**Belt torque converter for go-karts and mini bikes**

**Who and why**
- Kart builders and owners with small four-stroke engines want to drive with the throttle alone.
- The product is a stepless belt drive with automatic take-up. It bolts to the engine and drives the axle chain.

**Must fit**
- Engine: 6 kW at its governed 3,600 rpm.
- Crankshaft: 19.05 mm, 58.7 mm long from a shoulder 3.7 mm in front of the mounting face. It has a 4.76 mm keyway and a 5/16-24 tapped end.
- Mounting face: four 5/16 in bolts on a 92.1 or 127 mm circle. The unit mounts level or tipped 30° or more to one side.
- Chain: No. 40/41, 10-tooth sprocket, axle behind or under the unit.
- Our moulded cover, on four M6 screws.

**Targets**
- No drive at 1,500 rpm idle; moves off by 2,500 rpm.
- Lowest ratio 2.3:1 or more; highest 1:1 or faster.
- Shifts up at full torque within 3,600 rpm.
- Dealers can make the shift softer or firmer without new parts.
- Bearings last 300 h at full power, a tenth of it in the lowest ratio.
- No service between belt changes.

**Limits**
- 370 × 190 mm, and 180 mm along the crankshaft.
- Up to 65 mm may lie behind the mounting face, beside the crankcase, which reaches 95 mm from the crankshaft on that side.
- 5.5 kg.
- Used outdoors in dust and splashes.

**Business**
- 50,000 a year.
- Factory cost: US$45 at most.
- We press and die-cast small-engine parts. Our casting dies open in one straight pull, without side cores, and assembly is by hand.

---

**Loads**

6 kW at 3,600 rpm is 16 N·m. The lowest ratio comes out at 2.59:1, which gives 41 N·m, so I size the output for 43 N·m. On the sprocket's 20.55 mm pitch radius that is a chain pull of 2,100 N. The belt pulls the pulleys together with about 900 N.

**Design decisions**

1. **The driver pulley is also the clutch.** A separate shoe clutch, about 30 mm wide, would bring the length along the crankshaft to about 190 mm against the 180 allowed. Instead the driver's groove stands 1 mm wider than the belt at idle, and the belt rests on a loose bronze bushing.

2. **An asymmetric belt, with both fixed sheaves toward the engine.** The belt is 19 mm wide, with flanks of 2.5° and 18°. Over the full shift its two ends move 2.1 mm out of line. A symmetric belt of the same total angle would move 8.9 mm. Putting the driver's moving half on the engine side would cure that, but its weights would push the belt some 40 mm outward. The front bearing would then carry about 4,190 N, over its static rating of 3,750 N.

3. **Pulley sizes.** The belt's cords run at radii of 27.8 and 72 mm in low, and 54.2 and 49.2 mm in high. On 172 mm centres both need the same stock 669 mm belt. A driven radius of 85 mm would give 3.1:1, but the plate would grow to 198 mm wide.

4. **Bearings spread 41 mm apart.** The jackshaft overhangs its plate, with the chain 20 mm and the belt 46 mm beyond the front bearing. With the chain square to the belt, that bearing takes √((2,100 × 61/41)² + (900 × 87/41)²) = 3,660 N. Bearings side by side would put 7,500 N on it. The spread uses 56 of the 65 mm allowed behind the face.

5. **Four weights wedge the driver shut.** They run out between the drum's 30° cone and the moving sheave's 18° back, moving 14.4 mm for 13 mm of sheave travel. Two garter springs hold them in with 4√2 × 71 = 402 N. At 1,500 rpm the weights and springs throw outward with only 0.012 kg·m × 157² = 296 N. Each weight is 83 g of zinc. With the belt taut at 3,600 rpm they squeeze with nearly 1,500 N before friction. In aluminium the same shape would give about 600 N, and shifting needs an estimated 840 N.

6. **A torque cam squeezes the driven pulley.** A spring alone would have to hold full-load squeeze at all times, and so would resist shifting up at light throttle. Here half the output torque passes through ramps of 160 mm lead: 2π × 20.7/0.16 = 810 N. The spring adds 90 N directly and 55 N through the ramps. Load therefore shifts the drive down. Three spring holes in the cam give the dealer's settings.

7. **Dry film on the sliding steel and the cam.** Friction decides whether the driver can overcome the cam. A PTFE film goes on the drum's cone, the moving driver sheave's back, the guides, the sleeve's splines and the cam's lobes. The weights run bare. Oil-filled bronze and sealed bearings need no service.

8. **Pressed sheaves, for cost.** Machined castings would need turned faces on every sheave. I draw them from sheet: 3 mm S355 for both fixed sheaves and the one that the weights push, 2 mm DC01 for the driven moving sheave. The drum is 2 mm S355. Flanged posts back the fixed sheaves.

9. **Aluminium backplate.** In iron, its 5 mm web alone would add 1.0 kg and take the unit past 5.5 kg.

10. **Keys carry torque, and clamping holds position.** The driver post and the splined hub each have a built-in key and share the 16 N·m. The sprocket's 19.05 mm key sees about 122 MPa at 43 N·m. The jackshaft nut is drawn to only 16 N·m, because its 5 kN already puts about 225 MPa on the rear snap-ring groove. A nylon insert locks it.

**Making**

- Backplate, follower, cam: die-cast A380, with ramps and ribs open along the pull; then bores and holes are cut.
- Weights: die-cast zinc, with grooves and slots open along the pull.
- Sheaves, drum: blanked, drawn, pierced after forming, zinc plated.
- Posts: forged S355, turned and broached; the driven post's cam keyseat is milled. Sleeve: turned and broached S355.
- Splined hub, sprocket, crank spacer, pilot washer: sintered steel, with outlines straight along the axis. The sprocket's teeth are hardened.
- Bushings: sintered bronze.
- Jackshaft: C45, turned, milled, ground, blackened.
- Bearing spacer: turned from tube.
- Guides: stamped, with three weld nibs each.
- Buttons: moulded PA6. Driven spring: coiled wire, painted.

Bought: belt, bearings, garter springs, keys, circlips, washers, rivets, nut and centre bolt.

**Assembly**

1. Weld the posts, sleeve and guides to their sheaves; plate, mask and apply the film.
2. Press the bearings and their spacer into the plate; fit the circlip.
3. Press the bushing and buttons into the follower; rivet it to its sheave.
4. Slide that half onto the driven post. Add spring, key and cam, twist, press down and fit the circlip.
5. Insert the jackshaft from behind; add sprocket, driven pulley and nut.
6. Set the weights on their guides and roll on the garter springs.
7. On the engine, stack crank spacer, fixed sheave, bushing, belt, hub, moving sheave, drum, pilot washer and bolt.

**Check against the brief**

| Target | Verdict |
|---|---|
| Size | Met: 328 × 172 × 162 mm of 370 × 190 × 180 |
| Behind the face | Met: 56 of 65 mm deep, and 108 mm from the crankshaft against 95 |
| Mass | Met: 4.55 of 5.5 kg |
| Engine, chain, cover | Met: both bolt circles; level, 18° or 36°; 10 teeth; four M6 lugs |
| Ratios | Met: 2.59:1 (2.3 asked) and 0.91:1 (1 asked) |
| Neutral at 1,500 rpm | Met: 296 N against 402 N |
| Moves off by 2,500 rpm | To be tested; estimate 2,200 |
| Full-torque upshift | To be tested; estimate 3,310 rpm with fresh film, but up to 3,610 at 0.14 friction with strong garters, which needs heavier weights |
| Shift settings | Three, but the firmest isn't shown to last: in high it bends the spring's wire to about 1,190 MPa and twists it to 500. Work out both together, then life-test |
| Bearing life | To be tested; estimate 430 h |
| No service between belt changes | To be tested; depends on the life of the film and the garter springs |
| Outdoor use | To be tested; most steel is plated, galvanised, blackened or painted and the bearings are sealed, but keys and bearing spacer are bare and must be plated |
| Straight-pull dies | Met: all cast shapes open along one pull; lug holes are drilled |
| Cost | Not costed; pressed sheaves, sintered parts and stock bought parts serve it, but quotes must show US$45 before release |

**Weak spots still open**

- With the film worn off, the drive leaves low only below about 12 N·m. The film must outlast each belt and be renewed with it, or the weights must grow.
- The front bearing has 2 % in hand on its static rating, too little for an estimated belt pull. A chain led 30° forward of square, to an axle under the unit's front, would load it to 4,400 N. It must grow to 6203 size, rated 4,750 N.
- The garter springs reach about 745 MPa in high, so full strokes are not endless. If the larger one breaks, the other holds the weights in with only 4√2 × 22 = 124 N, and the kart can pull away at idle. Both are wound from galvanised spring wire, because bare wire would rust in the splashes and break sooner. I won't release the drive until they outlast the belt, with life to spare, in a stroke test with splashes; each new belt then brings the cost of a new set. A third spring, so that any two hold neutral, must be worked out first.
- The jackshaft's keyway starts inside the front bearing, where bending is greatest. There 49 N·m gives 126 MPa, which the keyway's end about doubles, to plain C45's fatigue limit. The shaft needs a stronger steel, then a fatigue test.

design.py (build123d, millimetres) builds the pieces and their assembly, and ends with product, the parts list, where each made piece names the folder of its shop programs. Its other words: bodies: what moves as one, the first standing still; joins: how the copies of a body hold; joints: a tree, each at 0 in the pose drawn; holds_by: the pair that keeps a setting, or hand, or load; stops: copies that meet at the end of a range; couples: gears, screws, belts and cables; followers: pushed along until they touch; springs: their two ends; order: each copy with the way it comes from, and how far; show: about six seconds of the product at work; stands: false if it is held, hung or bolted down; mounted: what a wall, door or bench holds; hosted: borne by the machine named in part_of; bends: pressed aside as the other moves; part_of: the larger machine; in_place: wound, tied or threaded where it sits; yearly: how many are made in a year; spec: the ratings, loads, sizes and flows of such a product.

FILE: design.py
"""Go-kart belt torque converter, 30 series: backplate, centrifugal driver pulley, torque-sensing driven pulley."""
from math import acos, asin, atan2, cos, degrees, hypot, pi, radians, sin, tan

from build123d import *


# Standard faces
crank_d, crank_bore = 19.05, 19.12  # SAE 3/4 in crankshaft, 58.7 long from its shoulder
shaft_d, shaft_bore = 15.875, 15.92  # 5/8 in jackshaft
thread_pitch = 25.4 / 18  # 5/8-18 UNF
key, keyway, key_sink = 4.76, 4.8, 2.7  # 3/16 in square keys, ANSI B17.1, and their seat in a shaft
hub_keyway, key_depth = 4.82, 2.3
bolt_d, bolt_pitch, bolt_l, bolt_thread = 7.94, 25.4 / 24, 50.8, 22  # 5/16-24 UNF x 2 in, for the tapped end of that crankshaft
bolt_circles, bolt_hole = (92.1, 127), 9  # SAE J609 engine flanges A and B, 5/16 in bolts
bearing_d, bearing_w, seat_d = 34.925, 11, 34.91  # inch bearing 99502H, 5/8 x 1-3/8 in, in an N7 seat
chain_pitch, roller_d, teeth, tooth_w = 12.7, 7.92, 10, 5.8  # ANSI 40/41 chain

# Working: the cords run at radii 27.8 and 72 in low (2.59 : 1), and at 54.2 and 49.2 in high (0.91 : 1), always on the faces.
# Four weights of 83 g against two garter springs touch the belt at 1840 rpm, have it taut at 2010, and pass 2 N m at 2200.
# The garters pull 49 and 22 N at rest, and 150 and 59 N in high: 700 and 745 MPa, under 35% of their wires' strength.
# A PTFE film on the drum's cone, the sheave's back, guides, splines and the cam's ramps holds their friction to 0.1.
# At 16 N m the cam then squeezes with 1170 N in low, and the driver needs 840 N to shift; at 3600 rpm it has 1070 after the splines' drag.
# So 16 N m leaves low at 3310 rpm (3420 at a friction of 0.12, 3550 at 0.14; up to 60 more with garters 10% strong) and reaches high at 3080.

# Layout: heights are from the plate's engine face
centres = 172  # the driver stands in the middle of the engine flange
lift = 56  # the jackshaft's tail, behind the plate
sheet, corner, hole_play = 2, 4, 0.2  # the pressings
stout = 3  # thicker sheet for the two fixed sheaves and the one that the weights push
steep, flat = tan(radians(18)), tan(radians(2.5))  # sheave faces

# Belt
belt_w, belt_t, belt_z = 19, 10, 33  # 669 long at its cords, which lie 3 under the back
cogs, cog_depth = 64, 4.5
wrap_r, bow_r, nose_r = 76.5, 281, 30  # its back, slack: round the driven pulley, along the runs, round the driver
low_r = 75  # its back, drawn taut into the shut driven groove

# Backplate
big_r, small_r, crank_hole = 84, 72, 54
web, pad, pad_r, draft_angle = 5, 10, 74, 2
side_angle = degrees(asin((big_r - small_r) / centres))
tilt = 18  # the plate mounts level, or tilted by one or two such steps
hole_angles = [group + step * tilt for group in range(-27, 333, 90) for step in (-1, 0, 1)]
pad_corners, pad_knee = (226, 135), (128, -60)
wall, bolt_boss = 3.5, 13.5  # behind the pad
rib_top, rib_w, rib_pitch, ribs, first_rib, rib_start = 17, 5.2, 11, 5, -47, 38
slant_ribs = [(138, 75), (156, 42)]  # where each meets the pad, and its length
lug_w, lug_h, lug_tap, lug_thread, lug_drill = 16, 10, 6, 9, 12
lugs = [(30, 86, web - lug_h / 2), (159, 77, lug_h / 2)]  # for the cover's M6 screws: the middle of each face
boss_d, boss_end, lip_d, seat_z = 46, -55, 29, 2
spacer_d, spacer_bore, spacer_l = 21, 16.2, 30  # it sets the bearings apart against the overhung pull of chain and belt
clip_groove, clip_groove_w = 37, 1.6  # DIN 472 35
rear_z = seat_z - 2 * bearing_w - spacer_l

# Jackshaft
washer_t, sprocket_l, sprocket_bore, sprocket_hub = 1.5, 19.3, 15.95, 25.4  # the hub clears the chain's plates
chain_z = web + 11.5  # a No. 40 joining link and its float take 11 to either side
sprocket_z = seat_z + washer_t
post_z = sprocket_z + sprocket_l + washer_t
post_top, shaft_top, thread_l, relief_w, relief_r = 87, 104.5, 18.5, 3, 6.9  # the nut is drawn to 16 N m, 5 kN on the tail's ring, and its insert locks it
nut_h, nut_hex, insert_d, insert_z, insert_h = 19, 14, 20, 13, 4
shaft_r, centre_hole = shaft_d / 2 - 0.005, (2.5, 4.33)
tail_groove, tail_groove_w, tail_ring_t = 14.94, 1.42, 1.27  # heavy snap ring 5160-62
tail_z = rear_z - washer_t - tail_ring_t
short_key, long_key = 19.05, 57.2  # the sprocket's has square ends, and bears all along
key_starts = (sprocket_z + 0.1, post_z + 0.1)
keyway_z = sprocket_z - keyway / 2  # one keyway takes both
keyway_l = key_starts[1] + long_key - keyway_z

# Driven pulley
driven_r, driven_flat, driven_travel = 76.2, 42, 9.5
fixed_z = belt_z + (wrap_r - driven_flat) * flat
moving_z = fixed_z + belt_w - (low_r - driven_flat) * (steep + flat)
journal_d, neck_d, flange_d, flange_t = 29.9, 27.95, 72, 3.5  # the post: its flange backs the sheave half way to the belt
bush_bore, bush_d, bush_l, bush_grip = 30, 35, 19, 0.06
follower_z, follower_r, follower_t, hub_d, hub_top = moving_z + sheet, 40, 4, 41, 15
hub_foot = fixed_z - follower_z
tower_angle, tower_in, tower_foot, tower_top, seat_h = -140.5, 28.5, 44, 21, 12
button_angle, button_r, button_l, button_h = 8, 34.5, 9, 10
button_front, button_back = 9.5, -2.2  # from its crest
peg_d, peg_h, peg_y = 4.5, 3.4, 3.8
rivet_r, rivet_d = 30.5, 5
cam_r, cam_top, cam_flat, cam_edge, cam_web = 40.5, 85.5, 29, 82, 79.5
cam_bore, recess_d, recess_z, lobe_in = 28, 40, 83, 31
lead = 160
cam_z = follower_z + hub_top + driven_travel
cam_hub = [(hub_d / 2 - 0.4, cam_z), (hub_d / 2, cam_web - 1), (hub_d / 2 + 1, cam_web)]
first_contact, tip_r = 11, 38.5  # how far up its ramp the button stands at rest, and the lobe's tip
cam_angle = tower_angle + button_angle + first_contact
tip_z = follower_z + seat_h + button_h - lead * first_contact / 360
ring_groove, ring_groove_w = 26.6, 1.6  # DIN 471 28
cam_key_z, cam_key_l = cam_z + 0.4, 14.3
wire, coil_r, coils, tang_r, tang_l = 3, 24, 3.5, 4.5, 3.4
preload, free_pitch = 50, 19  # wound up by 1.4 N m, and squeezed from this pitch by 90 N
pad_h = tang_r - wire / 2  # the coil's ends sit on pads, beside the holes for their tangs
coil_pitch = (cam_web - follower_z - follower_t - 2 * tang_r) / coils
tang_hole, tang_circle, tang_angle = 3.2, hypot(coil_r, tang_r), degrees(atan2(tang_r, coil_r))
preload_holes = (-45, 0, 45)

# Driver pulley
driver_r, driver_flat, driver_travel, side_play = 59, 21, 13, 1
stem_d, idler_bore, idler_d, stem_l, stem_flange, stem_foot = 23.9, 24.05, 29, 17.5, 64, 4
idle_r = idler_d / 2 + belt_t + 0.1
base_z = belt_z + (idle_r - driver_flat) * flat
slider_z = belt_z + belt_w + side_play - (idle_r - driver_flat) * steep
crank_spacer_d, crank_spacer_bore, crank_spacer_l = 28, 19.2, 22.5
drum_r, drum_crease, drum_flat, drum_z, skirt, cone = 62, 47, 17, 76, 19, tan(radians(30))
drum_top = drum_z + (drum_crease - drum_flat) * cone
hub_z = base_z + stem_l
hub_l = drum_top - sheet - hub_z
spline_root, spline_d, spline_w, splines, spigot_d, flats, collar = 29.5, 33.8, 6, 8, 27, 23, 3
sleeve_d, sleeve_bore, sleeve_nose, sleeve_l = 40, 34.1, 37, 37
nose_hole = sleeve_nose + 0.08  # a laser weld wants a close fit
sleeve_step = hub_z + collar + driver_travel - slider_z  # its splines stop on the hub's collar
guide_t, guide_top, guide_tail, guide_end = 2.5, 20, 3.2, 46  # a fin for each weight, and its low tail under the springs
guide_step, guide_ramp = 30, 6  # the fin slopes down to its tail, and is still in the weight's slot in high
nib_places, nib_r, set_down = (24.5, 33, 42), 1.2, 0.3  # its weld nibs hold its foot this far off the sheave until they melt
dimple_d, dimple_floor, dimple_depth = 4, 2.7, 0.8  # coined in the sheave's back, they locate the nibs
weight_r, weight_lip, weight_toe, weight_gap, slot_w = 31, 33.8, 38.5, 0.4, 2.9
flare_l, flare_angle, slot_chamfer = 2, 20, 1.5  # the slot's mouth leads the fin in, and its foot clears the welds' flash
core_slots = ((12, 29), (19, 27), (27, 25))  # the height and outer radius of slots that part its thick section
weight_angles = (0, 90, 180, 270)
garters = {"Garter spring-1": (11.5, 1.9, 38.8, 18.3), "Garter spring-inner-1": (8, 1.2, 32, 25.7)}  # coil, wire, and the loop's radius and height
pilot_d, pilot_t, notch_w, notch_r, notch_angle = 31, 4, 5, 11.5, 35
pilot_l, pilot_hole = 8, 8.4
weight_travel = driver_travel / (steep + cone) * hypot(1, steep)

UP = (Align.CENTER, Align.CENTER, Align.MIN)


def polar(r, angle, z=0):
    return Vector(r * cos(radians(angle)), r * sin(radians(angle)), z)


spring_angle = cam_angle - 360 * coils - tang_angle  # where the coil begins
rivet_holes = [(polar(rivet_r, angle), rivet_d + hole_play) for angle in (60, 180, 300)]
follower_holes = [*rivet_holes, (polar(tang_circle, spring_angle - tower_angle - tang_angle), tang_hole)]


def turned(*points):
    """A solid of revolution about z through (r, z) points."""
    with BuildPart() as part:
        with BuildSketch(Plane.XZ):
            Polygon(*points, align=None)
        revolve(axis=Axis.Z)
    return part.part


def tube(outside, bore, length, edge=0.4):
    with BuildPart() as part:
        Cylinder(outside / 2, length, align=UP)
        Hole(bore / 2)
        chamfer(part.edges().filter_by(GeomType.CIRCLE), edge)
    return part.part


def bush(outside, bore, length, edge=0.4):
    """A sintered bush: its chamfers end in a land, so that the punches have no feather edge."""
    out, inner, land = outside / 2, bore / 2, 0.2
    end = [(inner, edge), (inner + land, edge), (inner + land + edge, 0), (out - land - edge, 0), (out - land, edge), (out, edge)]
    return turned(*end, *[(r, length - z) for r, z in end[::-1]])


def pressing(points, radii, side, thickness=sheet):
    """A round pressing whose outer face runs through (r, z) points; its metal lies to that side."""
    with BuildPart() as part:
        with BuildSketch(Plane.XZ):
            with BuildLine():
                FilletPolyline(*points, radius=radii)
                offset(amount=thickness, side=side)
            make_face()
        revolve(axis=Axis.Z)
    return part.part


def drafted(sketch, start, end, taper=draft_angle, edge=0):
    """A sketch that stands at one height and narrows toward the other, where its edge may be rounded."""
    base, solids = Plane((0, 0, start), z_dir=(0, 0, end - start)), []
    for face in sketch.faces():
        solid = Solid.extrude(Pos(0, 0, start) * face, (0, 0, end - start))
        solid = solid.draft(solid.faces() - solid.faces().filter_by(Plane.XY), base, taper)
        solids.append(solid.fillet(edge, solid.edges().group_by(Axis.Z)[-1 if end > start else 0]) if edge else solid)
    return Part() + solids


def radial(r0, r1, z0, z1, angle):
    """A rectangle in the plane through the axis at that angle."""
    return Face(Wire.make_polygon([polar(r0, angle, z0), polar(r1, angle, z0), polar(r1, angle, z1), polar(r0, angle, z1)]))


def lug_places():
    """Each cover lug: the middle of its face, with x pointing out of the plate."""
    return [Location((x, side * y, z), (0, 0, side * 90)) for side in (1, -1) for x, y, z in lugs]


def bolt_places(*circles):
    return [polar(circle / 2, angle) + (centres, 0) for circle in circles for angle in hole_angles]


def plate_casting():
    with BuildSketch() as outline:
        with BuildLine():
            a, b = polar(big_r, 90 - side_angle), polar(small_r, 90 - side_angle) + (centres, 0)
            Line(a, b)
            ThreePointArc(b, (centres + small_r, 0), (b.X, -b.Y))
            Line((b.X, -b.Y), (a.X, -a.Y))
            ThreePointArc((a.X, -a.Y), (-big_r, 0), a)
        make_face()
    with BuildSketch() as engine_pad:
        with BuildLine():
            near, far = (polar(pad_r, angle) + (centres, 0) for angle in pad_corners)
            near_out, far_out = polar(150, -25) + pad_knee, polar(150, 30) + far
            FilletPolyline(near, (rib_start, near.Y), (rib_start, pad_knee[1]), pad_knee, near_out, radius=(2, 2, 30))
            Polyline(near_out, (2 * centres, 0), far_out, far)
            RadiusArc(far, near, -pad_r)
        make_face()
        add(outline.sketch, mode=Mode.INTERSECT)
    with BuildSketch() as rib_plan:
        for y in (first_rib + k * rib_pitch for k in range(ribs)):
            end = centres - (pad_r**2 - y**2) ** 0.5 - 0.5
            SlotCenterPoint(((rib_start + end) / 2, y), (end, y), rib_w)
        for angle, length in slant_ribs:
            end = polar(pad_r + 1, angle) + (centres, 0)
            SlotCenterPoint(end - polar(length / 2, 30), end, rib_w)
    with BuildSketch() as coring:  # behind the pad, between its rim, bosses and spokes
        Circle(small_r - wall)
        Circle(crank_hole / 2 + wall, mode=Mode.SUBTRACT)
        with Locations(*[polar(bolt_circles[1] / 2, angle) for angle in hole_angles], (lugs[1][0] - centres, small_r - wall)):
            Circle(bolt_boss / 2, mode=Mode.SUBTRACT)
        with PolarLocations(0, 4, hole_angles[1]):
            SlotArc(Edge.make_circle(bolt_circles[0] / 2, start_angle=-tilt, end_angle=tilt), bolt_boss, mode=Mode.SUBTRACT)
            Rectangle(small_r, wall, align=(Align.MIN, Align.CENTER), mode=Mode.SUBTRACT)
        fillet(coring.vertices(), 1.3)
    with BuildSketch() as lug:
        RectangleRounded(16, lug_w, 1.5, align=(Align.MAX, Align.CENTER))
    with BuildSketch() as gusset:
        SlotCenterPoint((42, 0), (63, 0), 5)
    with BuildPart() as plate:
        add(drafted(outline.sketch, 0, web, edge=0.8))
        add(drafted(rib_plan.sketch, web, rib_top, 3, 0.8))
        fillet([e for w in plate.faces().filter_by(Plane.XY).sort_by(Axis.Z)[1].inner_wires() for e in w.edges()], 1)
        add(drafted(engine_pad.sketch, 0, pad, edge=0.8))
        for place in lug_places():
            plan, low = Pos(0, 0, -place.position.Z) * place * lug.sketch, place.position.Z - lug_h / 2
            add([drafted(plan, 0, z, edge=0.8) for z in (low, low + lug_h) if z])
        add(turned((0, boss_end), (boss_d / 2 - 1, boss_end), (boss_d / 2, -1.5), (boss_d / 2 + 1.5, 0), (0, 0)))
        with PolarLocations(0, 6):
            add(drafted(gusset.sketch, 0, -22) & turned((0, 0), (64, 0), (20, -21), (0, -21)))
        with Locations((centres, 0)):
            add(drafted(coring.sketch, 0, pad - 4, 4, 0.8), mode=Mode.SUBTRACT)
            add(turned((0, 0), (crank_hole / 2, 0), (crank_hole / 2 + 0.6, pad), (0, pad)), mode=Mode.SUBTRACT)
        with Locations(*bolt_places(*bolt_circles)):
            add(turned((0, 0), (bolt_hole / 2 - 0.8, 0), (bolt_hole / 2 - 0.3, pad - 1.5), (bolt_hole / 2 + 1.2, pad), (0, pad)), mode=Mode.SUBTRACT)
    return plate.part


def make_backplate():
    with BuildPart() as plate:
        add(plate_casting())
        seat, groove = seat_d / 2, clip_groove / 2
        add(turned((0, boss_end), (seat + 0.6, boss_end), (seat, boss_end + 0.6), (seat, rear_z - clip_groove_w), (groove, rear_z - clip_groove_w), (groove, rear_z), (seat, rear_z),
                   (seat, seat_z), (lip_d / 2, seat_z), (lip_d / 2, web), (0, web)), mode=Mode.SUBTRACT)
        with Locations(*bolt_places(*bolt_circles)):
            Hole(bolt_hole / 2)
        tap, core = lug_tap / 2, lug_tap / 2 - 0.5
        hole = turned((0, 0.5), (tap + 1, 0.5), (tap, -0.5), (tap, -lug_thread), (core, -lug_thread), (core, -lug_drill), (0, -lug_drill - 1.5))
        add([place * Rot(0, 90, 0) * hole for place in lug_places()], mode=Mode.SUBTRACT)
    return plate.part


def keyseat(d, start, length):
    """The room for a round-ended key in a shaft, on its +x side."""
    with BuildPart() as seat:
        with BuildSketch(Plane.YZ.offset(d / 2 - key_sink)):
            with Locations((0, start + length / 2)):
                SlotOverall(length, keyway, rotation=90)
        extrude(amount=key)
    return seat.part


def shaft_profile():
    r, groove, relief, start = shaft_r, tail_groove / 2, relief_r, shaft_top - thread_l
    return [(r - 0.6, -lift), (r, 0.6 - lift), (r, tail_z), (groove, tail_z), (groove, tail_z + tail_groove_w), (r, tail_z + tail_groove_w),
            (r, start - relief_w), (relief, start - relief_w), (relief, start), (r, start), (r, shaft_top - 1), (r - 1, shaft_top)]


def make_jackshaft():
    with BuildPart() as shaft:
        add(turned((0, -lift), *shaft_profile(), (centre_hole[0], shaft_top), (0, shaft_top - centre_hole[1])))
        add(keyseat(shaft_d, keyway_z, keyway_l), mode=Mode.SUBTRACT)
    return shaft.part


def make_key(length):
    with BuildPart() as bar:
        with BuildSketch(Plane.YZ):
            with Locations((0, length / 2)):
                SlotOverall(length - 0.04, key, rotation=90)
        extrude(amount=key)
    return bar.part


def make_sprocket_key():
    with BuildPart() as bar:
        Box(key, key, short_key, align=(Align.MIN, Align.CENTER, Align.MIN))
    return bar.part


def make_bearing_spacer():
    return tube(spacer_d, spacer_bore, spacer_l, 0.3)


def keyed_bore(d, radius=0):
    with BuildSketch() as bore:
        Circle(d / 2)
        Rectangle(d / 2 + key_depth, hub_keyway, align=(Align.MIN, Align.CENTER))
        if radius:
            fillet(bore.vertices().group_by(Axis.X)[-1], radius)
    return bore.sketch


def sprocket_outline():
    half, seat = 180 / teeth, roller_d / 2 + 0.1
    pitch_r, top_r, flank = chain_pitch / 2 / sin(pi / teeth), chain_pitch * (0.3 + 0.5 / tan(pi / teeth)), chain_pitch - seat
    tip = half - degrees(acos((pitch_r**2 + top_r**2 - flank**2) / (2 * pitch_r * top_r)))
    with BuildSketch() as outline:
        with BuildLine():
            for k in range(teeth):
                before, roller, after = (polar(pitch_r, 2 * half * (k + step)) for step in (-1, 0, 1))
                a, b, tooth = roller + (before - roller).normalized() * seat, roller + (after - roller).normalized() * seat, half * (2 * k + 1)
                ThreePointArc(a, polar(pitch_r - seat, 2 * half * k), b)
                RadiusArc(b, polar(top_r, tooth + tip), -flank)
                RadiusArc(polar(top_r, tooth + tip), polar(top_r, tooth - tip), -top_r)
                RadiusArc(polar(top_r, tooth - tip), after + (roller - after).normalized() * seat, -flank)
        make_face()
    return Rot(0, 0, half) * outline.sketch  # a tooth stands over the keyway


def sprocket_hole():
    return keyed_bore(sprocket_bore, 0.3)


def make_sprocket():
    low, high = (chain_z - sprocket_z + side * tooth_w / 2 for side in (-1, 1))
    with BuildPart() as sprocket:
        extrude(Pos(0, 0, low) * sprocket_outline(), tooth_w, dir=(0, 0, 1))
        add(turned((0, low), (20.5, low), (24, low + 1), (24, high - 1), (20.5, high), (0, high)), mode=Mode.INTERSECT)
        Cylinder(sprocket_hub / 2, sprocket_l, align=UP)
        fillet(sprocket.edges(Select.LAST).filter_by(GeomType.CIRCLE).sort_by(Axis.Z)[1:3], 0.8)
        extrude(sprocket_hole(), sprocket_l, mode=Mode.SUBTRACT)
        add(turned((0, 0), (sprocket_bore / 2 + 0.6, 0), (sprocket_bore / 2 + 0.2, 0.4), (0, 0.4)), mode=Mode.SUBTRACT)
    return sprocket.part


def fixed_dish(hole, flat_r, rim, lip):
    """Its rim is restruck to a tight corner, so that the face reaches past the belt's cords."""
    edge = -(rim - flat_r) * flat
    return pressing([(hole / 2, 0), (flat_r, 0), (rim, edge), (rim, edge - lip)], (20, corner), Side.RIGHT, stout)


def moving_dish(hole, flat_r, rim, lip, thickness):
    edge = (rim - flat_r) * steep
    return pressing([(hole / 2, 0), (flat_r, 0), (rim, edge), (rim, edge + lip)], (corner + sheet, corner + thickness - sheet), Side.LEFT, thickness)


def make_driven_fixed_sheave(hole=journal_d + hole_play):
    return fixed_dish(hole, driven_flat, driven_r, 4.5)  # the chain passes under this lip


def make_driven_moving_sheave(hole=hub_d + hole_play):
    with BuildPart() as sheave:
        add(moving_dish(hole, driven_flat, driven_r, 8, sheet))
        if hole:
            with Locations(*[at for at, d in rivet_holes]):
                Hole(rivet_holes[0][1] / 2)
    return sheave.part


def post_profile():
    seat, nose, groove = fixed_z - stout, sprocket_hub / 2, recess_z + ring_groove_w
    return [(nose - 0.5, post_z), (nose, post_z + 0.5), (nose, seat - flange_t - 1.2), (nose + 1.2, seat - flange_t), (flange_d / 2, seat - flange_t), (flange_d / 2, seat), (journal_d / 2, seat),
            (journal_d / 2, cam_z - 0.5), (journal_d / 2 - 0.4, cam_z - 0.1), (neck_d / 2, cam_z - 0.1), (neck_d / 2, recess_z), (ring_groove / 2, recess_z), (ring_groove / 2, groove),
            (neck_d / 2, groove), (neck_d / 2, post_top - 0.5), (neck_d / 2 - 0.5, post_top)]


def make_driven_post():
    r = shaft_bore / 2
    with BuildPart() as post:
        add(turned((r, post_z + 0.5), (r + 0.5, post_z), *post_profile(), (r + 0.5, post_top), (r, post_top - 0.5)))
        extrude(keyed_bore(shaft_bore), post_top, mode=Mode.SUBTRACT)
        add(keyseat(neck_d, cam_key_z, cam_key_l), rotation=(0, 0, 180), mode=Mode.SUBTRACT)
    return post.part


def make_sliding_bushing():
    return bush(bush_d + bush_grip, bush_bore, bush_l)


def button_places():
    """Each button on the follower: x along its crest, y down its wear face."""
    return [Rot(0, 0, tower + side * button_angle) * Pos(button_r, 0, seat_h) * Rot(0, 0, 90 - 90 * side) for tower in (0, 120, 240) for side in (1, -1)]


def button_roof(x):
    """A button's top at x along its crest, as (y, z): the wear face twists as the cam's ramp does."""
    inner, outer = (lead / (2 * pi * (button_r + side * button_l / 2)) for side in (-1, 1))
    slope = (inner + outer) / 2 + (outer - inner) * x / button_l
    return [(button_front, button_h - slope * button_front), (0, button_h), (button_back, button_h - 0.5)]


def make_button():
    with BuildPart() as button:
        for x in (-button_l, button_l):
            with BuildSketch(Plane.YZ.offset(x)):
                Polygon((0, 0), (button_front - 0.2, 0), *button_roof(x), align=None)
        loft(ruled=True)
        with BuildSketch(Plane.XZ):
            Trapezoid(button_l, button_h, 91, align=(Align.CENTER, Align.MIN))
        extrude(amount=2 * button_front, both=True, mode=Mode.INTERSECT)
        with Locations((0, peg_y)):
            Cone(peg_d / 2, peg_d / 2 - (peg_h + 0.3) / 90, peg_h + 0.3, align=UP, mode=Mode.SUBTRACT)
    return button.part


def spring_pad():  # just inside the end of the coil, which lies on the +x side
    return Pos(coil_r, 2.2) * turned((0, 0), (2.7, 0), (2.2, pad_h), (0, pad_h))

def follower_casting():
    with BuildPart() as mound:
        loft([radial(20, 50, 1, z, angle) for angle, z in ((-tower_foot, follower_t - 0.2), (-tower_top, seat_h), (tower_top, seat_h), (tower_foot, follower_t - 0.2))], ruled=True)
    hollow = Pos(0, 0, -3) * mound.part & turned((tower_in + 2.8, -1), (follower_r - 2.6, -1), (follower_r - 3.3, seat_h), (tower_in + 3.5, seat_h))
    with BuildSketch(Plane.YZ) as notch:
        Polygon((-0.1, 0), (14, 0), (14, button_h), (button_back - 0.25, button_h), align=None)
    seat = extrude(notch.sketch, 15, both=True)
    with BuildPart() as tower:
        with Locations((button_r, 0, seat_h)):
            Box(20, 14, button_h - 1.5, align=UP)
        add([place * seat for place in button_places()[:2]], mode=Mode.SUBTRACT)
        add(mound.part)
        add(turned((0, 0), (tower_in, 0), (tower_in + 1, 24), (0, 24)), mode=Mode.SUBTRACT)
    with BuildPart() as follower:
        add(turned((0, hub_foot), (hub_d / 2 - 0.25, hub_foot), (hub_d / 2, 0), (55, 0), (55, follower_t), (hub_d / 2 + 1, follower_t), (hub_d / 2, follower_t + 1), (hub_d / 2 - 0.4, hub_top), (0, hub_top)))
        with PolarLocations(0, 3):
            add(tower.part)
            add(hollow, mode=Mode.SUBTRACT)
        add(Rot(0, 0, spring_angle - tower_angle) * Pos(0, 0, follower_t) * spring_pad())
        add(turned((0, -20), (follower_r + 0.5, -20), (follower_r - 0.6, 24), (0, 24)), mode=Mode.INTERSECT)
        with Locations(*[place * Pos(0, peg_y) for place in button_places()]):
            Cone(peg_d / 2 + 0.04, peg_d / 2 + 0.04 - peg_h / 90, peg_h, align=UP)
    return follower.part


def make_follower():
    with BuildPart() as follower:
        add(follower_casting())
        add(turned((0, hub_foot), (bush_d / 2, hub_foot), (bush_d / 2, hub_top - 0.5), (bush_d / 2 + 0.5, hub_top), (0, hub_top)), mode=Mode.SUBTRACT)
        for at, d in follower_holes:
            with Locations(at):
                Cylinder(d / 2, follower_t, align=UP, mode=Mode.SUBTRACT)
    return follower.part


def cam_lobes():
    """The skirt under the cam's rim: three lobes with a helical ramp on each side, and a pad for each place of the spring."""
    with BuildPart() as lobes:
        add(turned((lobe_in + 0.6, tip_z), (tip_r, tip_z), (follower_r, cam_web), (lobe_in - 1, cam_web), (lobe_in, cam_web - 1)))
        ramp = Solid.sweep(radial(28, 45, tip_z - 30, tip_z, 0), Wire([Edge.make_helix(lead, lead / 6, 36, (0, 0, tip_z))]), is_frenet=True)
        for flank in (ramp, ramp.mirror(Plane.XZ)):
            with PolarLocations(0, 3):
                add(flank, mode=Mode.SUBTRACT)
        add([Rot(0, 0, angle - tang_angle) * Pos(0, 0, cam_web) * Rot(180, 0, 0) * spring_pad() for angle in preload_holes])
    return lobes.part


def make_cam():
    r = cam_bore / 2
    with BuildPart() as cam:
        add(turned((r, cam_z + 0.6), (r + 0.6, cam_z), *cam_hub, (cam_r, cam_web), (cam_r, cam_edge - 0.4), (cam_r - 0.5, cam_edge),
                   (cam_flat, cam_top), (recess_d / 2 + 0.4, cam_top), (recess_d / 2, cam_top - 0.4), (recess_d / 2, recess_z), (r, recess_z)))
        add(cam_lobes())
        extrude(keyed_bore(cam_bore), cam_top, mode=Mode.SUBTRACT)
        with Locations(*[polar(tang_circle, angle, cam_top) for angle in preload_holes]):
            Hole(tang_hole / 2)
    return cam.part


def make_driven_spring():
    with BuildLine() as path:
        coil = Helix(coil_pitch, coil_pitch * coils, coil_r)
        for end, way in ((0, Vector(0, 0, -1)), (1, Vector(0, 0, 1))):
            start, heading = coil @ end, (coil % end) * way.Z
            tip = start + (heading + way) * tang_r * tan(radians(heading.get_angle(way)) / 2)
            TangentArc(start, tip, tangent=heading)
            Line(tip, tip + way * tang_l)
    with BuildPart() as spring:
        with BuildSketch(Plane(path.wire() @ 0, z_dir=path.wire() % 0)):
            Circle(wire / 2)
        sweep(path=path.wire())
    return spring.part


def make_snap_ring(bore, thickness, back, ear):
    """An outside snap ring, DIN 471, with its gap at +x."""
    with BuildPart() as ring:
        with BuildSketch():
            with Locations((-back / 4, 0)):
                Circle(bore / 2 + back * 0.75)
            with PolarLocations(bore / 2 + ear / 2, 2, -21, 42, endpoint=True):
                RectangleRounded(ear + 1, ear + 1.5, ear / 4)
                Circle(ear / 5, mode=Mode.SUBTRACT)
            Circle(bore / 2, mode=Mode.SUBTRACT)
            Polygon((0, 0), polar(bore, -9), polar(bore, 9), align=None, mode=Mode.SUBTRACT)
        extrude(amount=thickness)
    return ring.part


def make_bore_ring():  # DIN 472 35
    with BuildPart() as ring:
        with BuildSketch():
            Circle(clip_groove / 2)
            with Locations((0.7, 0)):
                Circle(clip_groove / 2 - 2.7, mode=Mode.SUBTRACT)
            with PolarLocations(clip_groove / 2 - 3, 2, -18, 36, endpoint=True):
                Circle(2.4)
                Circle(1.25, mode=Mode.SUBTRACT)
            Polygon((0, 0), polar(25, -9), polar(25, 9), align=None, mode=Mode.SUBTRACT)
        extrude(amount=1.5)
    return ring.part


def make_nut():
    pocket, lip = insert_d / 2, insert_z + insert_h
    with BuildPart() as nut:
        with BuildSketch():
            RegularPolygon(23.8 / 2, 6, major_radius=False)
        extrude(amount=nut_hex)
        add(turned((0, 0), (11.9, 0), (14, 1.2), (14, nut_hex - 1.7), (11.7, nut_hex), (0, nut_hex)), mode=Mode.INTERSECT)
        with Locations((0, 0, nut_hex)):
            Cylinder(11.7, nut_h - nut_hex, align=UP)
        fillet(nut.edges().sort_by(Axis.Z)[-1], 2)
        Hole(shaft_d / 2)
        add(turned((0, insert_z), (pocket, insert_z), (pocket, lip), (pocket - 0.5, lip), (pocket - 0.5, nut_h), (0, nut_h)), mode=Mode.SUBTRACT)  # the crown is rolled over the insert
    return nut.part


def make_crank_spacer():
    return bush(crank_spacer_d, crank_spacer_bore, crank_spacer_l)


def make_driver_fixed_sheave(hole=stem_d + hole_play):
    return fixed_dish(hole, driver_flat, driver_r, 6)


def crank_section(play=0):
    """The crankshaft's section: its keyway takes a built-in key."""
    with BuildSketch() as bore:
        Circle((crank_bore - play) / 2)
        with Locations((crank_d / 2 - key_depth - play, 0)):
            Rectangle(5, key - 0.06 + play, align=(Align.MIN, Align.CENTER), mode=Mode.SUBTRACT)
    return bore.sketch


def stem_profile():
    rim, foot = stem_flange / 2, -stout - stem_foot
    return [(rim - 0.5, foot), (rim, foot + 0.5), (rim, -stout - (rim - driver_flat) * flat), (driver_flat, -stout), (stem_d / 2, -stout), (stem_d / 2, stem_l - 0.4), (stem_d / 2 - 0.4, stem_l)]


def make_driver_post():  # keyed to the crankshaft, as the hub is: each takes half the torque
    with BuildPart() as post:
        add(turned((0, -stout - stem_foot), *stem_profile(), (0, stem_l)))
        extrude(crank_section(), stem_l, both=True, mode=Mode.SUBTRACT)
    return post.part


def make_idler_bushing():
    return bush(idler_d, idler_bore, stem_l - 0.5, 0.3)


def spline_section(play=0):
    with BuildSketch() as section:
        with PolarLocations(0, splines, 180 / splines):
            Rectangle(spline_d, spline_w + play, align=(Align.MIN, Align.CENTER))
        Circle((spline_d + play) / 2, mode=Mode.INTERSECT)
        Circle((spline_root + play) / 2)
    return section.sketch


def two_flats(play=0):
    with BuildSketch() as section:
        Circle((spigot_d + play) / 2)
        Rectangle(spline_d, flats + play, mode=Mode.INTERSECT)
    return section.sketch


def make_splined_hub():
    with BuildPart() as hub:
        Cylinder(spline_d / 2, collar, align=UP)
        extrude(spline_section(), hub_l)
        add(turned((0, 0), (spline_d, 0), (spline_d, hub_l - 1), (spline_d / 2 - 0.25, hub_l - 1), (spline_d / 2 - 1.5, hub_l), (0, hub_l)), mode=Mode.INTERSECT)
        extrude(two_flats(), hub_l + sheet - 0.3)
        extrude(crank_section(), hub_l + sheet, mode=Mode.SUBTRACT)
    return hub.part


def make_driver_moving_sheave(hole=nose_hole):
    dimple = turned((0, -dimple_depth), (dimple_floor / 2, -dimple_depth), (dimple_d / 2, 0), (0, 0))
    with BuildPart() as sheave:
        add(moving_dish(hole, driver_flat, driver_r, 4.2, stout))
        add([Rot(0, 0, angle) * on_back(r) * dimple for angle in weight_angles for r in nib_places], mode=Mode.SUBTRACT)
    return sheave.part


def sleeve_profile():
    return [(sleeve_nose / 2, 0), (sleeve_nose / 2, stout), (sleeve_d / 2, stout), (sleeve_d / 2, sleeve_l - 1), (sleeve_d / 2 - 1.5, sleeve_l)]


def make_sleeve():
    with BuildPart() as sleeve:
        add(turned((0, sleeve_step), (sleeve_bore / 2, sleeve_step), (sleeve_bore / 2, 0.4), (sleeve_bore / 2 + 0.4, 0), *sleeve_profile(), (0, sleeve_l)))
        extrude(spline_section(sleeve_bore - spline_d), sleeve_l, mode=Mode.SUBTRACT)
    return sleeve.part


def sheave_back(r):
    return (r - driver_flat) * steep + stout * hypot(1, steep) + 0.02


def on_back(r):
    """A place on the sheave's back: x points up its slope, and z out of the metal."""
    return Plane((r, 0, sheave_back(r)), x_dir=(1, 0, steep), z_dir=(-steep, 0, 1)).location


def drum_inside(r):
    return drum_z - slider_z + (drum_crease - r) * cone - sheet * hypot(1, cone) - 0.02


def guide_outline():
    """Corners (r, z, radius) of a guide, which stands on its nibs on the sheave's back."""
    inner, bend, knee, foot = sleeve_d / 2 + 0.5, 1.2, guide_step + guide_ramp, set_down * hypot(1, steep)
    nib = set_down + dimple_depth + nib_r * (2**0.5 - 1)  # the depth of a right-angled point, before it is rounded
    nibs = [(on_back(r) * Pos(x, 0, set_down + z)).position for r in nib_places for x, z in ((-nib, 0), (0, -nib), (nib, 0))]
    return [(inner, sheave_back(inner) + foot, bend), *[(at.X, at.Z, nib_r) for at in nibs], (guide_end, sheave_back(guide_end) + foot, 1), (guide_end, sheave_back(guide_end) + guide_tail, 1),
            (knee, sheave_back(knee) + guide_tail, bend), (guide_step, guide_top, bend), (inner, guide_top, bend)]


def make_guide():
    with BuildPart() as guide:
        with BuildSketch(Plane.XZ):
            with BuildLine():
                FilletPolyline(*[(r, z) for r, z, _ in guide_outline()], radius=[bend for *_, bend in guide_outline()], close=True)
            make_face()
        extrude(amount=guide_t / 2, both=True)
    return guide.part


def slot_throat():
    with BuildSketch(Plane.YZ.offset(sleeve_d / 2 + flare_l)) as throat:
        RectangleRounded(slot_w, 2 * (guide_top + 2), 1)
    return throat.sketch


def weight_room():
    """A weight's share of the room round the sleeve, on the +x side, less its core slots and the flared mouth of its guide slot."""
    half, inner = 180 / len(weight_angles), sleeve_d / 2 + 0.02
    apex = Vector(weight_gap / 2 / sin(radians(half)), 0)
    with BuildPart() as room:
        with BuildSketch():
            Polygon(apex, apex + polar(150, -half), apex + polar(150, half), align=None)
            Circle(inner, mode=Mode.SUBTRACT)
        extrude(amount=100, both=True)
        with BuildSketch(Plane.XZ) as cores:
            for z, r in core_slots:
                Polygon((inner - 1, z - 1.6), (r, z - 1.05), (r, z + 1.05), (inner - 1, z + 1.6), align=None)
            fillet(cores.vertices().filter_by(lambda corner: corner.X > inner), 1)
        revolve(axis=Axis.Z, mode=Mode.SUBTRACT)
        extrude(slot_throat(), -flare_l - 1, taper=-flare_angle, mode=Mode.SUBTRACT)
    return room.part


def make_weight():
    inner, relief = sleeve_d / 2, sleeve_d / 2 + 3
    (_, _, _, low_z), (high_d, _, high_r, high_z) = garters.values()
    ledge = high_z - high_d / 2
    with BuildPart() as weight:
        with BuildSketch(Plane.XZ):
            Polygon((inner, sheave_back(relief) - 0.3), (relief, sheave_back(relief)), (weight_toe, sheave_back(weight_toe)), (weight_toe, low_z), (weight_lip, low_z), (weight_lip, ledge - 0.1),
                    (high_r, ledge), (weight_r, high_z), (weight_r, drum_inside(weight_r)), (relief, drum_inside(relief)), (inner, drum_inside(relief) + 0.1), align=None)
            for d, _, r, z in garters.values():
                with Locations((r, z)):
                    Circle(d / 2, mode=Mode.SUBTRACT)
        revolve(axis=Axis.Z)
        add(weight_room(), mode=Mode.INTERSECT)
        extrude(slot_throat(), weight_r, taper=-1, mode=Mode.SUBTRACT)
        with BuildSketch(on_back(inner) * Plane.YZ.location):
            RegularPolygon(slot_w / 2 + slot_chamfer, 4)
        extrude(amount=weight_r, both=True, mode=Mode.SUBTRACT)
    return weight.part


def make_garter_spring(d, wire_d, r):
    with BuildPart() as spring:
        with BuildSketch(Plane.XZ):
            with Locations((r, 0)):
                Circle(d / 2)
                Circle(d / 2 - wire_d * pi / 4, mode=Mode.SUBTRACT)
        revolve(axis=Axis.Z, revolution_arc=359)
    return spring.part


def make_drum(pierced=True):
    with BuildPart() as drum:
        add(pressing([(0, drum_top - drum_z), (drum_flat, drum_top - drum_z), (drum_crease, 0), (drum_r, 0), (drum_r, -skirt)], (corner, corner, corner + sheet), Side.RIGHT))
        if pierced:
            extrude(two_flats(hole_play), drum_top, mode=Mode.SUBTRACT)
    return drum.part


def pilot_outline():
    with BuildSketch() as outline:
        Circle(pilot_d / 2)
        with Locations((pilot_d / 2, 0)):
            RectangleRounded(pilot_d - 2 * notch_r, notch_w, 1, mode=Mode.SUBTRACT)
    return outline.sketch


def pilot_nose():  # centres the washer in the hub's bore, astride its key
    return Rot(0, 0, -notch_angle) * crank_section(0.2)


def make_pilot_washer():
    r = pilot_d / 2
    with BuildPart() as washer:
        extrude(pilot_outline(), pilot_t)
        add(turned((0, 0), (r, 0), (r, pilot_t - 0.4), (r - 0.2, pilot_t - 0.4), (r - 0.7, pilot_t), (0, pilot_t)), mode=Mode.INTERSECT)
        extrude(pilot_nose(), pilot_l, dir=(0, 0, -1))
        Hole(pilot_hole / 2)
    return washer.part


def make_centre_bolt():
    with BuildPart() as bolt:
        with BuildSketch():
            RegularPolygon(5, 6, major_radius=False)
        extrude(amount=7)
        add(turned((0, 0), (6, 0), (6, 6.3), (4.9, 7), (4, 7), (3.6, 6.5), (0, 6.5)), mode=Mode.INTERSECT)
        add(turned((0, -bolt_l), (bolt_d / 2 - 0.7, -bolt_l), (bolt_d / 2, 0.7 - bolt_l), (bolt_d / 2, 0), (8, 0), (8, 1.2), (4.9, 2.4), (0, 2.4)))
    return bolt.part


def belt_back():
    """The belt's back at rest: four arcs, tangent to one another."""
    nose = centres + idle_r - nose_r
    x = ((bow_r - wrap_r) ** 2 - (bow_r - nose_r) ** 2 + nose**2) / (2 * nose)
    y = ((bow_r - wrap_r) ** 2 - x**2) ** 0.5
    a, b = polar(wrap_r, degrees(atan2(y, -x))), polar(nose_r, degrees(atan2(y, nose - x))) + (nose, 0)
    with BuildLine() as back:
        ThreePointArc(a, (-wrap_r, 0), (a.X, -a.Y))
        RadiusArc((a.X, -a.Y), (b.X, -b.Y), -bow_r)
        ThreePointArc((b.X, -b.Y), (nose + nose_r, 0), b)
        RadiusArc(b, a, -bow_r)
    return back.wire()


def make_belt():
    back = belt_back()
    inside = back.offset_2d(-belt_t)
    across = lambda line, u: Plane(line @ u, x_dir=Vector(0, 0, 1).cross(line % u), z_dir=(0, 0, 1))
    with BuildSketch() as notch:
        Polygon((1, -2.9), (1, 2.9), (-cog_depth, 1.2), (-cog_depth, -1.2), align=None)
        fillet(notch.vertices().group_by(Axis.X)[0], 1.2)
    with BuildPart() as belt:
        with BuildSketch(across(back, 0) * Plane.XZ.location):
            Polygon((0, 0), (belt_t, belt_t * flat), (belt_t, belt_w - belt_t * steep), (0, belt_w), align=None)
        sweep(path=back)
        with BuildSketch(*[across(inside, k / cogs) for k in range(cogs)]):
            add(notch.sketch)
        extrude(amount=belt_w, mode=Mode.SUBTRACT)
    return belt.part


def driven(z, angle=0):
    return Location((0, 0, lift + z), (0, 0, angle))


def driver(z, angle=0):
    return Location((centres, 0, lift + z), (0, 0, angle))


key_angle = cam_angle + 180  # the post's two keyways stand opposite each other
on_follower = driven(follower_z, tower_angle)
spring_z = follower_z + follower_t + tang_r

if __name__ == "__main__":
    washer, button, guide, weight = tube(22, 16, washer_t, 0.1), make_button(), make_guide(), make_weight()
    garter, inner_garter = (Pos(0, 0, z) * make_garter_spring(*sizes) for *sizes, z in garters.values())
    inner_ring, outer_ring = tube(22.6, shaft_d, bearing_w, 0.3), tube(bearing_d, 23, bearing_w, 0.3)
    grip = follower_t + sheet
    rivet = turned((0, -grip - 3), (2.2, -grip - 2.6), (3.7, -grip - 1.5), (4.35, -grip), (2.5, -grip), (2.5, 0), (4.35, 0), (4.2, 1.6), (3.2, 2.7), (0, 3))
    assembly = Compound(children=[
        driven(0) * make_backplate(),  # Backplate-1
        *[driven(z) * outer_ring for z in (seat_z - bearing_w, rear_z)],  # Bearing outer ring
        *[driven(z) * inner_ring for z in (seat_z - bearing_w, rear_z)],  # Bearing inner ring
        driven(rear_z + bearing_w) * make_bearing_spacer(),  # Bearing spacer-1
        driven(rear_z - 1.5) * make_bore_ring(),  # Bore snap ring-1
        driven(0, key_angle) * make_jackshaft(),  # Jackshaft-1
        driven(tail_z) * make_snap_ring(tail_groove, tail_ring_t, 2.5, 3.4),  # Shaft snap ring-1
        *[driven(z) * washer for z in (rear_z - washer_t, seat_z, post_z - washer_t)],  # Washer
        driven(key_starts[0], key_angle) * Pos(shaft_d / 2 - key_sink, 0) * make_sprocket_key(),  # Sprocket key-1
        driven(key_starts[1], key_angle) * Pos(shaft_d / 2 - key_sink, 0) * make_key(long_key),  # Pulley key-1
        driven(sprocket_z, key_angle) * make_sprocket(),  # Sprocket-1
        driven(0, key_angle) * make_driven_post(),  # Driven post-1
        driven(fixed_z) * make_driven_fixed_sheave(),  # Driven fixed sheave-1
        driven(moving_z, tower_angle) * make_driven_moving_sheave(),  # Driven moving sheave-1
        on_follower * make_follower(),  # Follower-1
        driven(fixed_z + 2.5) * make_sliding_bushing(),  # Sliding bushing-1
        *[on_follower * place * button for place in button_places()],  # Button
        *[on_follower * Pos(at) * Pos(0, 0, follower_t) * rivet for at, d in follower_holes[:3]],  # Rivet
        driven(spring_z, spring_angle) * make_driven_spring(),  # Driven spring-1
        driven(cam_key_z, cam_angle) * Pos(neck_d / 2 - key_sink, 0) * make_key(cam_key_l),  # Cam key-1
        driven(0, cam_angle) * make_cam(),  # Cam-1
        driven(recess_z, -53) * make_snap_ring(ring_groove, 1.5, 3.2, 4.7),  # Cam snap ring-1
        driven(post_top, -94) * make_nut(),  # Shaft nut-1
        driven(post_top + insert_z) * tube(insert_d, shaft_d, insert_h, 0.2),  # Nut insert-1
        driven(belt_z) * make_belt(),  # Belt-1
        driver(base_z - stout - stem_foot - crank_spacer_l) * make_crank_spacer(),  # Crank spacer-1
        driver(base_z) * make_driver_post(),  # Driver post-1
        driver(base_z) * make_driver_fixed_sheave(),  # Driver fixed sheave-1
        driver(base_z) * make_idler_bushing(),  # Idler bushing-1
        driver(hub_z) * make_splined_hub(),  # Splined hub-1
        driver(slider_z) * make_sleeve(),  # Sleeve-1
        driver(slider_z) * make_driver_moving_sheave(),  # Driver moving sheave-1
        *[driver(slider_z, angle) * guide for angle in weight_angles],  # Guide
        driver(slider_z) * garter,  # Garter spring-1
        driver(slider_z, 180) * inner_garter,  # Garter spring-inner-1
        *[driver(slider_z, angle) * weight for angle in weight_angles],  # Weight
        driver(drum_z) * make_drum(),  # Drum-1
        driver(drum_top, notch_angle) * make_pilot_washer(),  # Pilot washer-1
        driver(drum_top + pilot_t, -10) * make_centre_bolt(),  # Centre bolt-1
    ])


def made(folder, material, finish):
    return {"folder": folder, "material": material, "finish": finish}


def bought(name, finish, material="steel C45", **more):
    return {"bought": name, "material": material, "finish": finish, **more}


bearing = "sealed ball bearing 99502H, 15.875 x 34.925 x 11"
locknut = "nylon-insert nut 5/8-18"
shaft_axis = {"at": [0, 0, lift + belt_z], "axis": [0, 0, 1]}
crank_axis = {"at": [centres, 0, lift + belt_z], "axis": [0, 0, 1]}
twist = 360 * driven_travel / lead
buttons, rivets = [f"Button-{k}" for k in range(1, 7)], [f"Rivet-{k}" for k in (1, 2, 3)]
tang_reach = tang_r + tang_l - 0.2
weights = dict(enumerate(weight_angles, 1))
guides = [f"Guide-{k}" for k in weights]


def on_slider(r, angle, z):
    return list(driver(slider_z).position + polar(r, angle, z))


def put(*copies, way=1, travel=120):
    return {"put": list(copies), "from": [0, 0, way], "travel": travel}


def sideways(copy, angle, travel):
    return {"put": [copy], "from": list(polar(1, angle)), "travel": travel}


product = {
    "name": "Go-kart belt torque converter",
    "yearly": 50000,
    "part_of": "go-kart engine",
    "stands": False,
    "mounted": ["Backplate-1"],

    "spec": {
        "use": "vehicle", "rpm": 3600, "grams": 4550,
        "mates": [["Backplate-1", f"PCD {circle}"] for circle in bolt_circles],
        "loads": [{"joint": "engine", "newton_metres": 16}, {"joint": "output", "newton_metres": 43},
                  {"on": "Sprocket-1", "newtons": 2100, "way": [0, 1, 0]}, {"on": "Driven post-1", "newtons": 900, "way": [1, 0, 0]}],  # 6 kW at 3600 rpm, in low; the pull of the chain, to an axle under the plate, and of the belt
    },
    "pieces": {  # the four S355 pressings are of cold-forming strip S355MC
        "Backplate": made("backplate", "aluminium A380", "cast aluminium"),
        "Jackshaft": {**made("jackshaft", "steel C45", "blackened steel"),
                      "threads": [{"male": True, "d": shaft_d, "pitch": thread_pitch, "from": [0, 0, shaft_top - thread_l], "to": [0, 0, shaft_top]}]},
        "Bearing spacer": made("bearing_spacer", "mild steel S235", "steel"),
        "Sprocket": made("sprocket", "sintered steel", "blackened steel"),
        "Driven post": made("driven_post", "structural steel S355", "zinc steel"),
        "Driven fixed sheave": made("driven_fixed_sheave", "structural steel S355", "zinc steel"),
        "Driven moving sheave": made("driven_moving_sheave", "steel DC01", "zinc steel"),
        "Follower": made("follower", "aluminium A380", "aluminium"),
        "Sliding bushing": made("sliding_bushing", "sintered bronze", "bronze"),
        "Button": made("button", "PA6", "black plastic"),
        "Driven spring": made("driven_spring", "spring steel", "red paint"),
        "Cam": made("cam", "aluminium A380", "aluminium"),
        "Crank spacer": made("crank_spacer", "sintered steel", "blackened steel"),
        "Driver post": made("driver_post", "structural steel S355", "zinc steel"),
        "Driver fixed sheave": made("driver_fixed_sheave", "structural steel S355", "zinc steel"),
        "Idler bushing": made("idler_bushing", "sintered bronze", "bronze"),
        "Splined hub": made("splined_hub", "sintered steel", "blackened steel"),
        "Sleeve": made("sleeve", "structural steel S355", "zinc steel"),
        "Driver moving sheave": made("driver_moving_sheave", "structural steel S355", "zinc steel"),
        "Guide": made("guide", "steel DC01", "zinc steel"),
        "Weight": made("weight", "zinc", "zinc"),
        "Drum": made("drum", "structural steel S355", "zinc steel"),
        "Pilot washer": made("pilot_washer", "sintered steel", "blackened steel"),
        "Bearing outer ring": bought(bearing, "steel", "bearing steel 100Cr6"),
        "Bearing inner ring": bought(bearing, "steel", "bearing steel 100Cr6"),
        "Bore snap ring": bought("circlip DIN 472 35 x 1.5", "blackened steel", "spring steel", flexible=True),
        "Shaft snap ring": bought("heavy circlip 5160-62 for a 5/8 in shaft", "blackened steel", "spring steel", flexible=True),
        "Cam snap ring": bought("circlip DIN 471 28 x 1.5", "blackened steel", "spring steel", flexible=True),
        "Washer": bought("shim washer DIN 988 16 x 22 x 1.5", "zinc steel"),
        "Sprocket key": bought("square key 3/16 x 3/4 in, square ends", "steel"),
        "Pulley key": bought("square key 3/16 x 2-1/4 in", "steel"),
        "Cam key": bought("square key 3/16 x 9/16 in", "steel"),
        "Rivet": {"bought": "RIVET 5x6", "finish": "zinc steel"},
        "Shaft nut": bought(locknut, "zinc steel", threads=[{"male": False, "d": shaft_d, "pitch": thread_pitch, "from": [0, 0, 0], "to": [0, 0, insert_z]}]),
        "Nut insert": bought(locknut, "#232c52 plastic", "PA6"),
        "Belt": bought("cogged asymmetric CVT belt 669, 3/4 in wide", "black rubber", "rubber CR"),
        "Garter spring": bought("garter spring, galvanised music wire 1.9, coil 11.5, screwed joint, 235 free, 49 N fitted, 1.24 N/mm", "zinc steel", "spring steel", flexible=True),
        "Garter spring-inner": bought("garter spring, galvanised music wire 1.2, coil 8, screwed joint, 182 free, 22 N fitted, 0.45 N/mm", "zinc steel", "spring steel", flexible=True),
        "Centre bolt": bought("hexagon flange bolt 5/16-24 UNF x 2 in, small head, thread lock", "zinc steel", "bolt steel 23MnB4", hosted=True,
                              threads=[{"male": True, "d": bolt_d, "pitch": bolt_pitch, "from": [0, 0, bolt_thread - bolt_l], "to": [0, 0, -bolt_l]}]),
    },
    "bodies": {
        "frame": ["Backplate-1", "Bearing outer ring-1", "Bearing outer ring-2", "Bore snap ring-1", "Belt-1"],
        "jackshaft": ["Jackshaft-1", "Bearing inner ring-1", "Bearing inner ring-2", "Bearing spacer-1", "Shaft snap ring-1", "Washer-1", "Washer-2", "Washer-3", "Sprocket key-1", "Pulley key-1",
                      "Sprocket-1", "Driven post-1", "Driven fixed sheave-1", "Cam key-1", "Cam-1", "Cam snap ring-1", "Shaft nut-1", "Nut insert-1", "Driven spring-1"],
        "driven half": ["Follower-1", "Driven moving sheave-1", "Sliding bushing-1", *buttons, *rivets],
        "driver": ["Splined hub-1", "Crank spacer-1", "Driver post-1", "Driver fixed sheave-1", "Drum-1", "Pilot washer-1", "Centre bolt-1"],
        "idler": ["Idler bushing-1"],
        "driver half": ["Sleeve-1", "Driver moving sheave-1", *guides, *garters],
        **{f"weight {k}": [f"Weight-{k}"] for k in weights},
    },
    "joins": [
        ["Bearing outer ring-1", "Backplate-1", "press"], ["Bearing outer ring-2", "Backplate-1", "press"],
        ["Bore snap ring-1", "Backplate-1", "snap"], ["Shaft snap ring-1", "Jackshaft-1", "snap"], ["Cam snap ring-1", "Driven post-1", "snap"],
        ["Driven fixed sheave-1", "Driven post-1", "weld"], ["Driver fixed sheave-1", "Driver post-1", "weld"],  # a fillet weld round each flange, and a flush laser weld round each post
        ["Driver moving sheave-1", "Sleeve-1", "weld"],  # flush laser weld round the nose
        *[[guide, "Driver moving sheave-1", "weld"] for guide in guides],  # projection welds at three nibs, which leave the belt's face whole; each guide is drawn before its nibs melt
        ["Sliding bushing-1", "Follower-1", "press"], *[[b, "Follower-1", "press"] for b in buttons],
    ],
    "joints": [
        {"name": "engine", "type": "hinge", "on": "frame", "moves": "driver", **crank_axis, "hosted": True},
        {"name": "output", "type": "hinge", "on": "frame", "moves": "jackshaft", **shaft_axis},
        {"name": "idler", "type": "hinge", "on": "driver", "moves": "idler", **crank_axis},
        {"name": "driver shift", "type": "slide", "on": "driver", "moves": "driver half", "at": crank_axis["at"], "axis": [0, 0, -1], "range": [0, driver_travel], "holds_by": "load"},
        *[{"name": f"weight {k}", "type": "slide", "on": "driver half", "moves": f"weight {k}", "at": on_slider(guide_step, angle, sheave_back(guide_step)),
           "axis": list(polar(1, angle, steep).normalized()), "range": [0, weight_travel], "holds_by": "load"} for k, angle in weights.items()],
        {"name": "driven shift", "type": "screw", "on": "jackshaft", "moves": "driven half", "at": shaft_axis["at"], "axis": [0, 0, -1], "pitch": -lead, "range": [0, twist]},
    ],
    "stops": [
        {"joint": "driver shift", "at": driver_travel, "between": ["Sleeve-1", "Splined hub-1"]},
        {"joint": "driven shift", "at": 0, "between": ["Follower-1", "Driven fixed sheave-1"]},
        {"joint": "driven shift", "at": twist, "between": ["Follower-1", "Cam-1"]},
    ],
    "couples": [{"follows": "output", "drive": "engine", "between": ["Driven fixed sheave-1", "Driver fixed sheave-1"], "belt": "Belt-1"}],
    "followers": [{"joint": f"weight {k}", "between": [f"Weight-{k}", "Drum-1"], "toward": 1} for k in weights],
    "bends": [["Belt-1", "Driver moving sheave-1"], ["Belt-1", "Sleeve-1"]],
    "springs": [
        {"copy": "Driven spring-1", "from": ["driven half", list((on_follower * Pos(follower_holes[3][0])).position + (0, 0, 0.7))],
         "to": ["jackshaft", list(polar(tang_circle, cam_angle, lift + spring_z + coil_pitch * coils + tang_reach))]},
        *[{"copy": copy, "from": [f"weight {k}", on_slider(r, weights[k], z)], "to": [f"weight {k + 2}", on_slider(r, weights[k + 2], z)]}
          for k, (copy, (_, _, r, z)) in enumerate(garters.items(), 1)],
    ],
    "order": [
        {"group": "fixed half", "steps": [{"put": ["Driven post-1"]}, put("Driven fixed sheave-1")]},
        {"group": "moving half", "steps": [{"put": ["Follower-1"]}, put("Sliding bushing-1", travel=40), put(*buttons, travel=20), put("Driven moving sheave-1", way=-1, travel=40), put(*rivets, travel=30)]},
        {"group": "driven pulley", "steps": [{"put": ["@fixed half"]}, put("@moving half"), put("Driven spring-1"), sideways("Cam key-1", cam_angle, 5), put("Cam-1", travel=40), put("Cam snap ring-1", travel=20)]},
        {"group": "shaft", "steps": [{"put": ["Jackshaft-1"]}, put("Shaft snap ring-1", way=-1, travel=20), put("Washer-1", travel=170)]},
        {"group": "driver base", "steps": [{"put": ["Driver post-1"]}, put("Driver fixed sheave-1", travel=40)]},
        {"group": "slider", "steps": [{"put": ["Sleeve-1"]}, put("Driver moving sheave-1", way=-1, travel=30), put(*guides, travel=50), put(*[f"Weight-{k}" for k in weights], travel=50),
                                      {"put": list(garters), "in_place": "wound"}]},
        {"put": ["Backplate-1"]},
        put("Bearing outer ring-1", "Bearing inner ring-1", way=-1, travel=70), put("Bearing spacer-1", way=-1, travel=60),
        put("Bearing outer ring-2", "Bearing inner ring-2", way=-1, travel=30), put("Bore snap ring-1", way=-1, travel=20),
        put("@shaft", way=-1, travel=170), put("Washer-2"), {"put": ["Sprocket key-1"], "path": [list(polar(3, key_angle)), [0, 0, 110]]}, put("Sprocket-1"), put("Washer-3"),
        sideways("Pulley key-1", key_angle, 100), put("@driven pulley"), put("Shaft nut-1", "Nut insert-1", travel=30),
        # On the engine: the bolt clamps these against the crankshaft's shoulder; the belt is worked over the driven pulley's rim
        put("Crank spacer-1"), put("@driver base"), put("Idler bushing-1"), {"put": ["Belt-1"], "in_place": "wound"},
        put("Splined hub-1"), put("@slider"), put("Drum-1"), put("Pilot washer-1"), put("Centre bolt-1"),
    ],
    "show": [
        {"move": {"engine": 360}, "seconds": 1.5, "steady": True},
        {"move": {"engine": 1080, "driver shift": driver_travel, "driven shift": 0.9 * twist}, "seconds": 2},
        {"move": {"engine": 1800}, "seconds": 1, "steady": True},
        {"move": {"engine": 2160, "driver shift": 0, "driven shift": 0}, "seconds": 1.5},
    ],
}
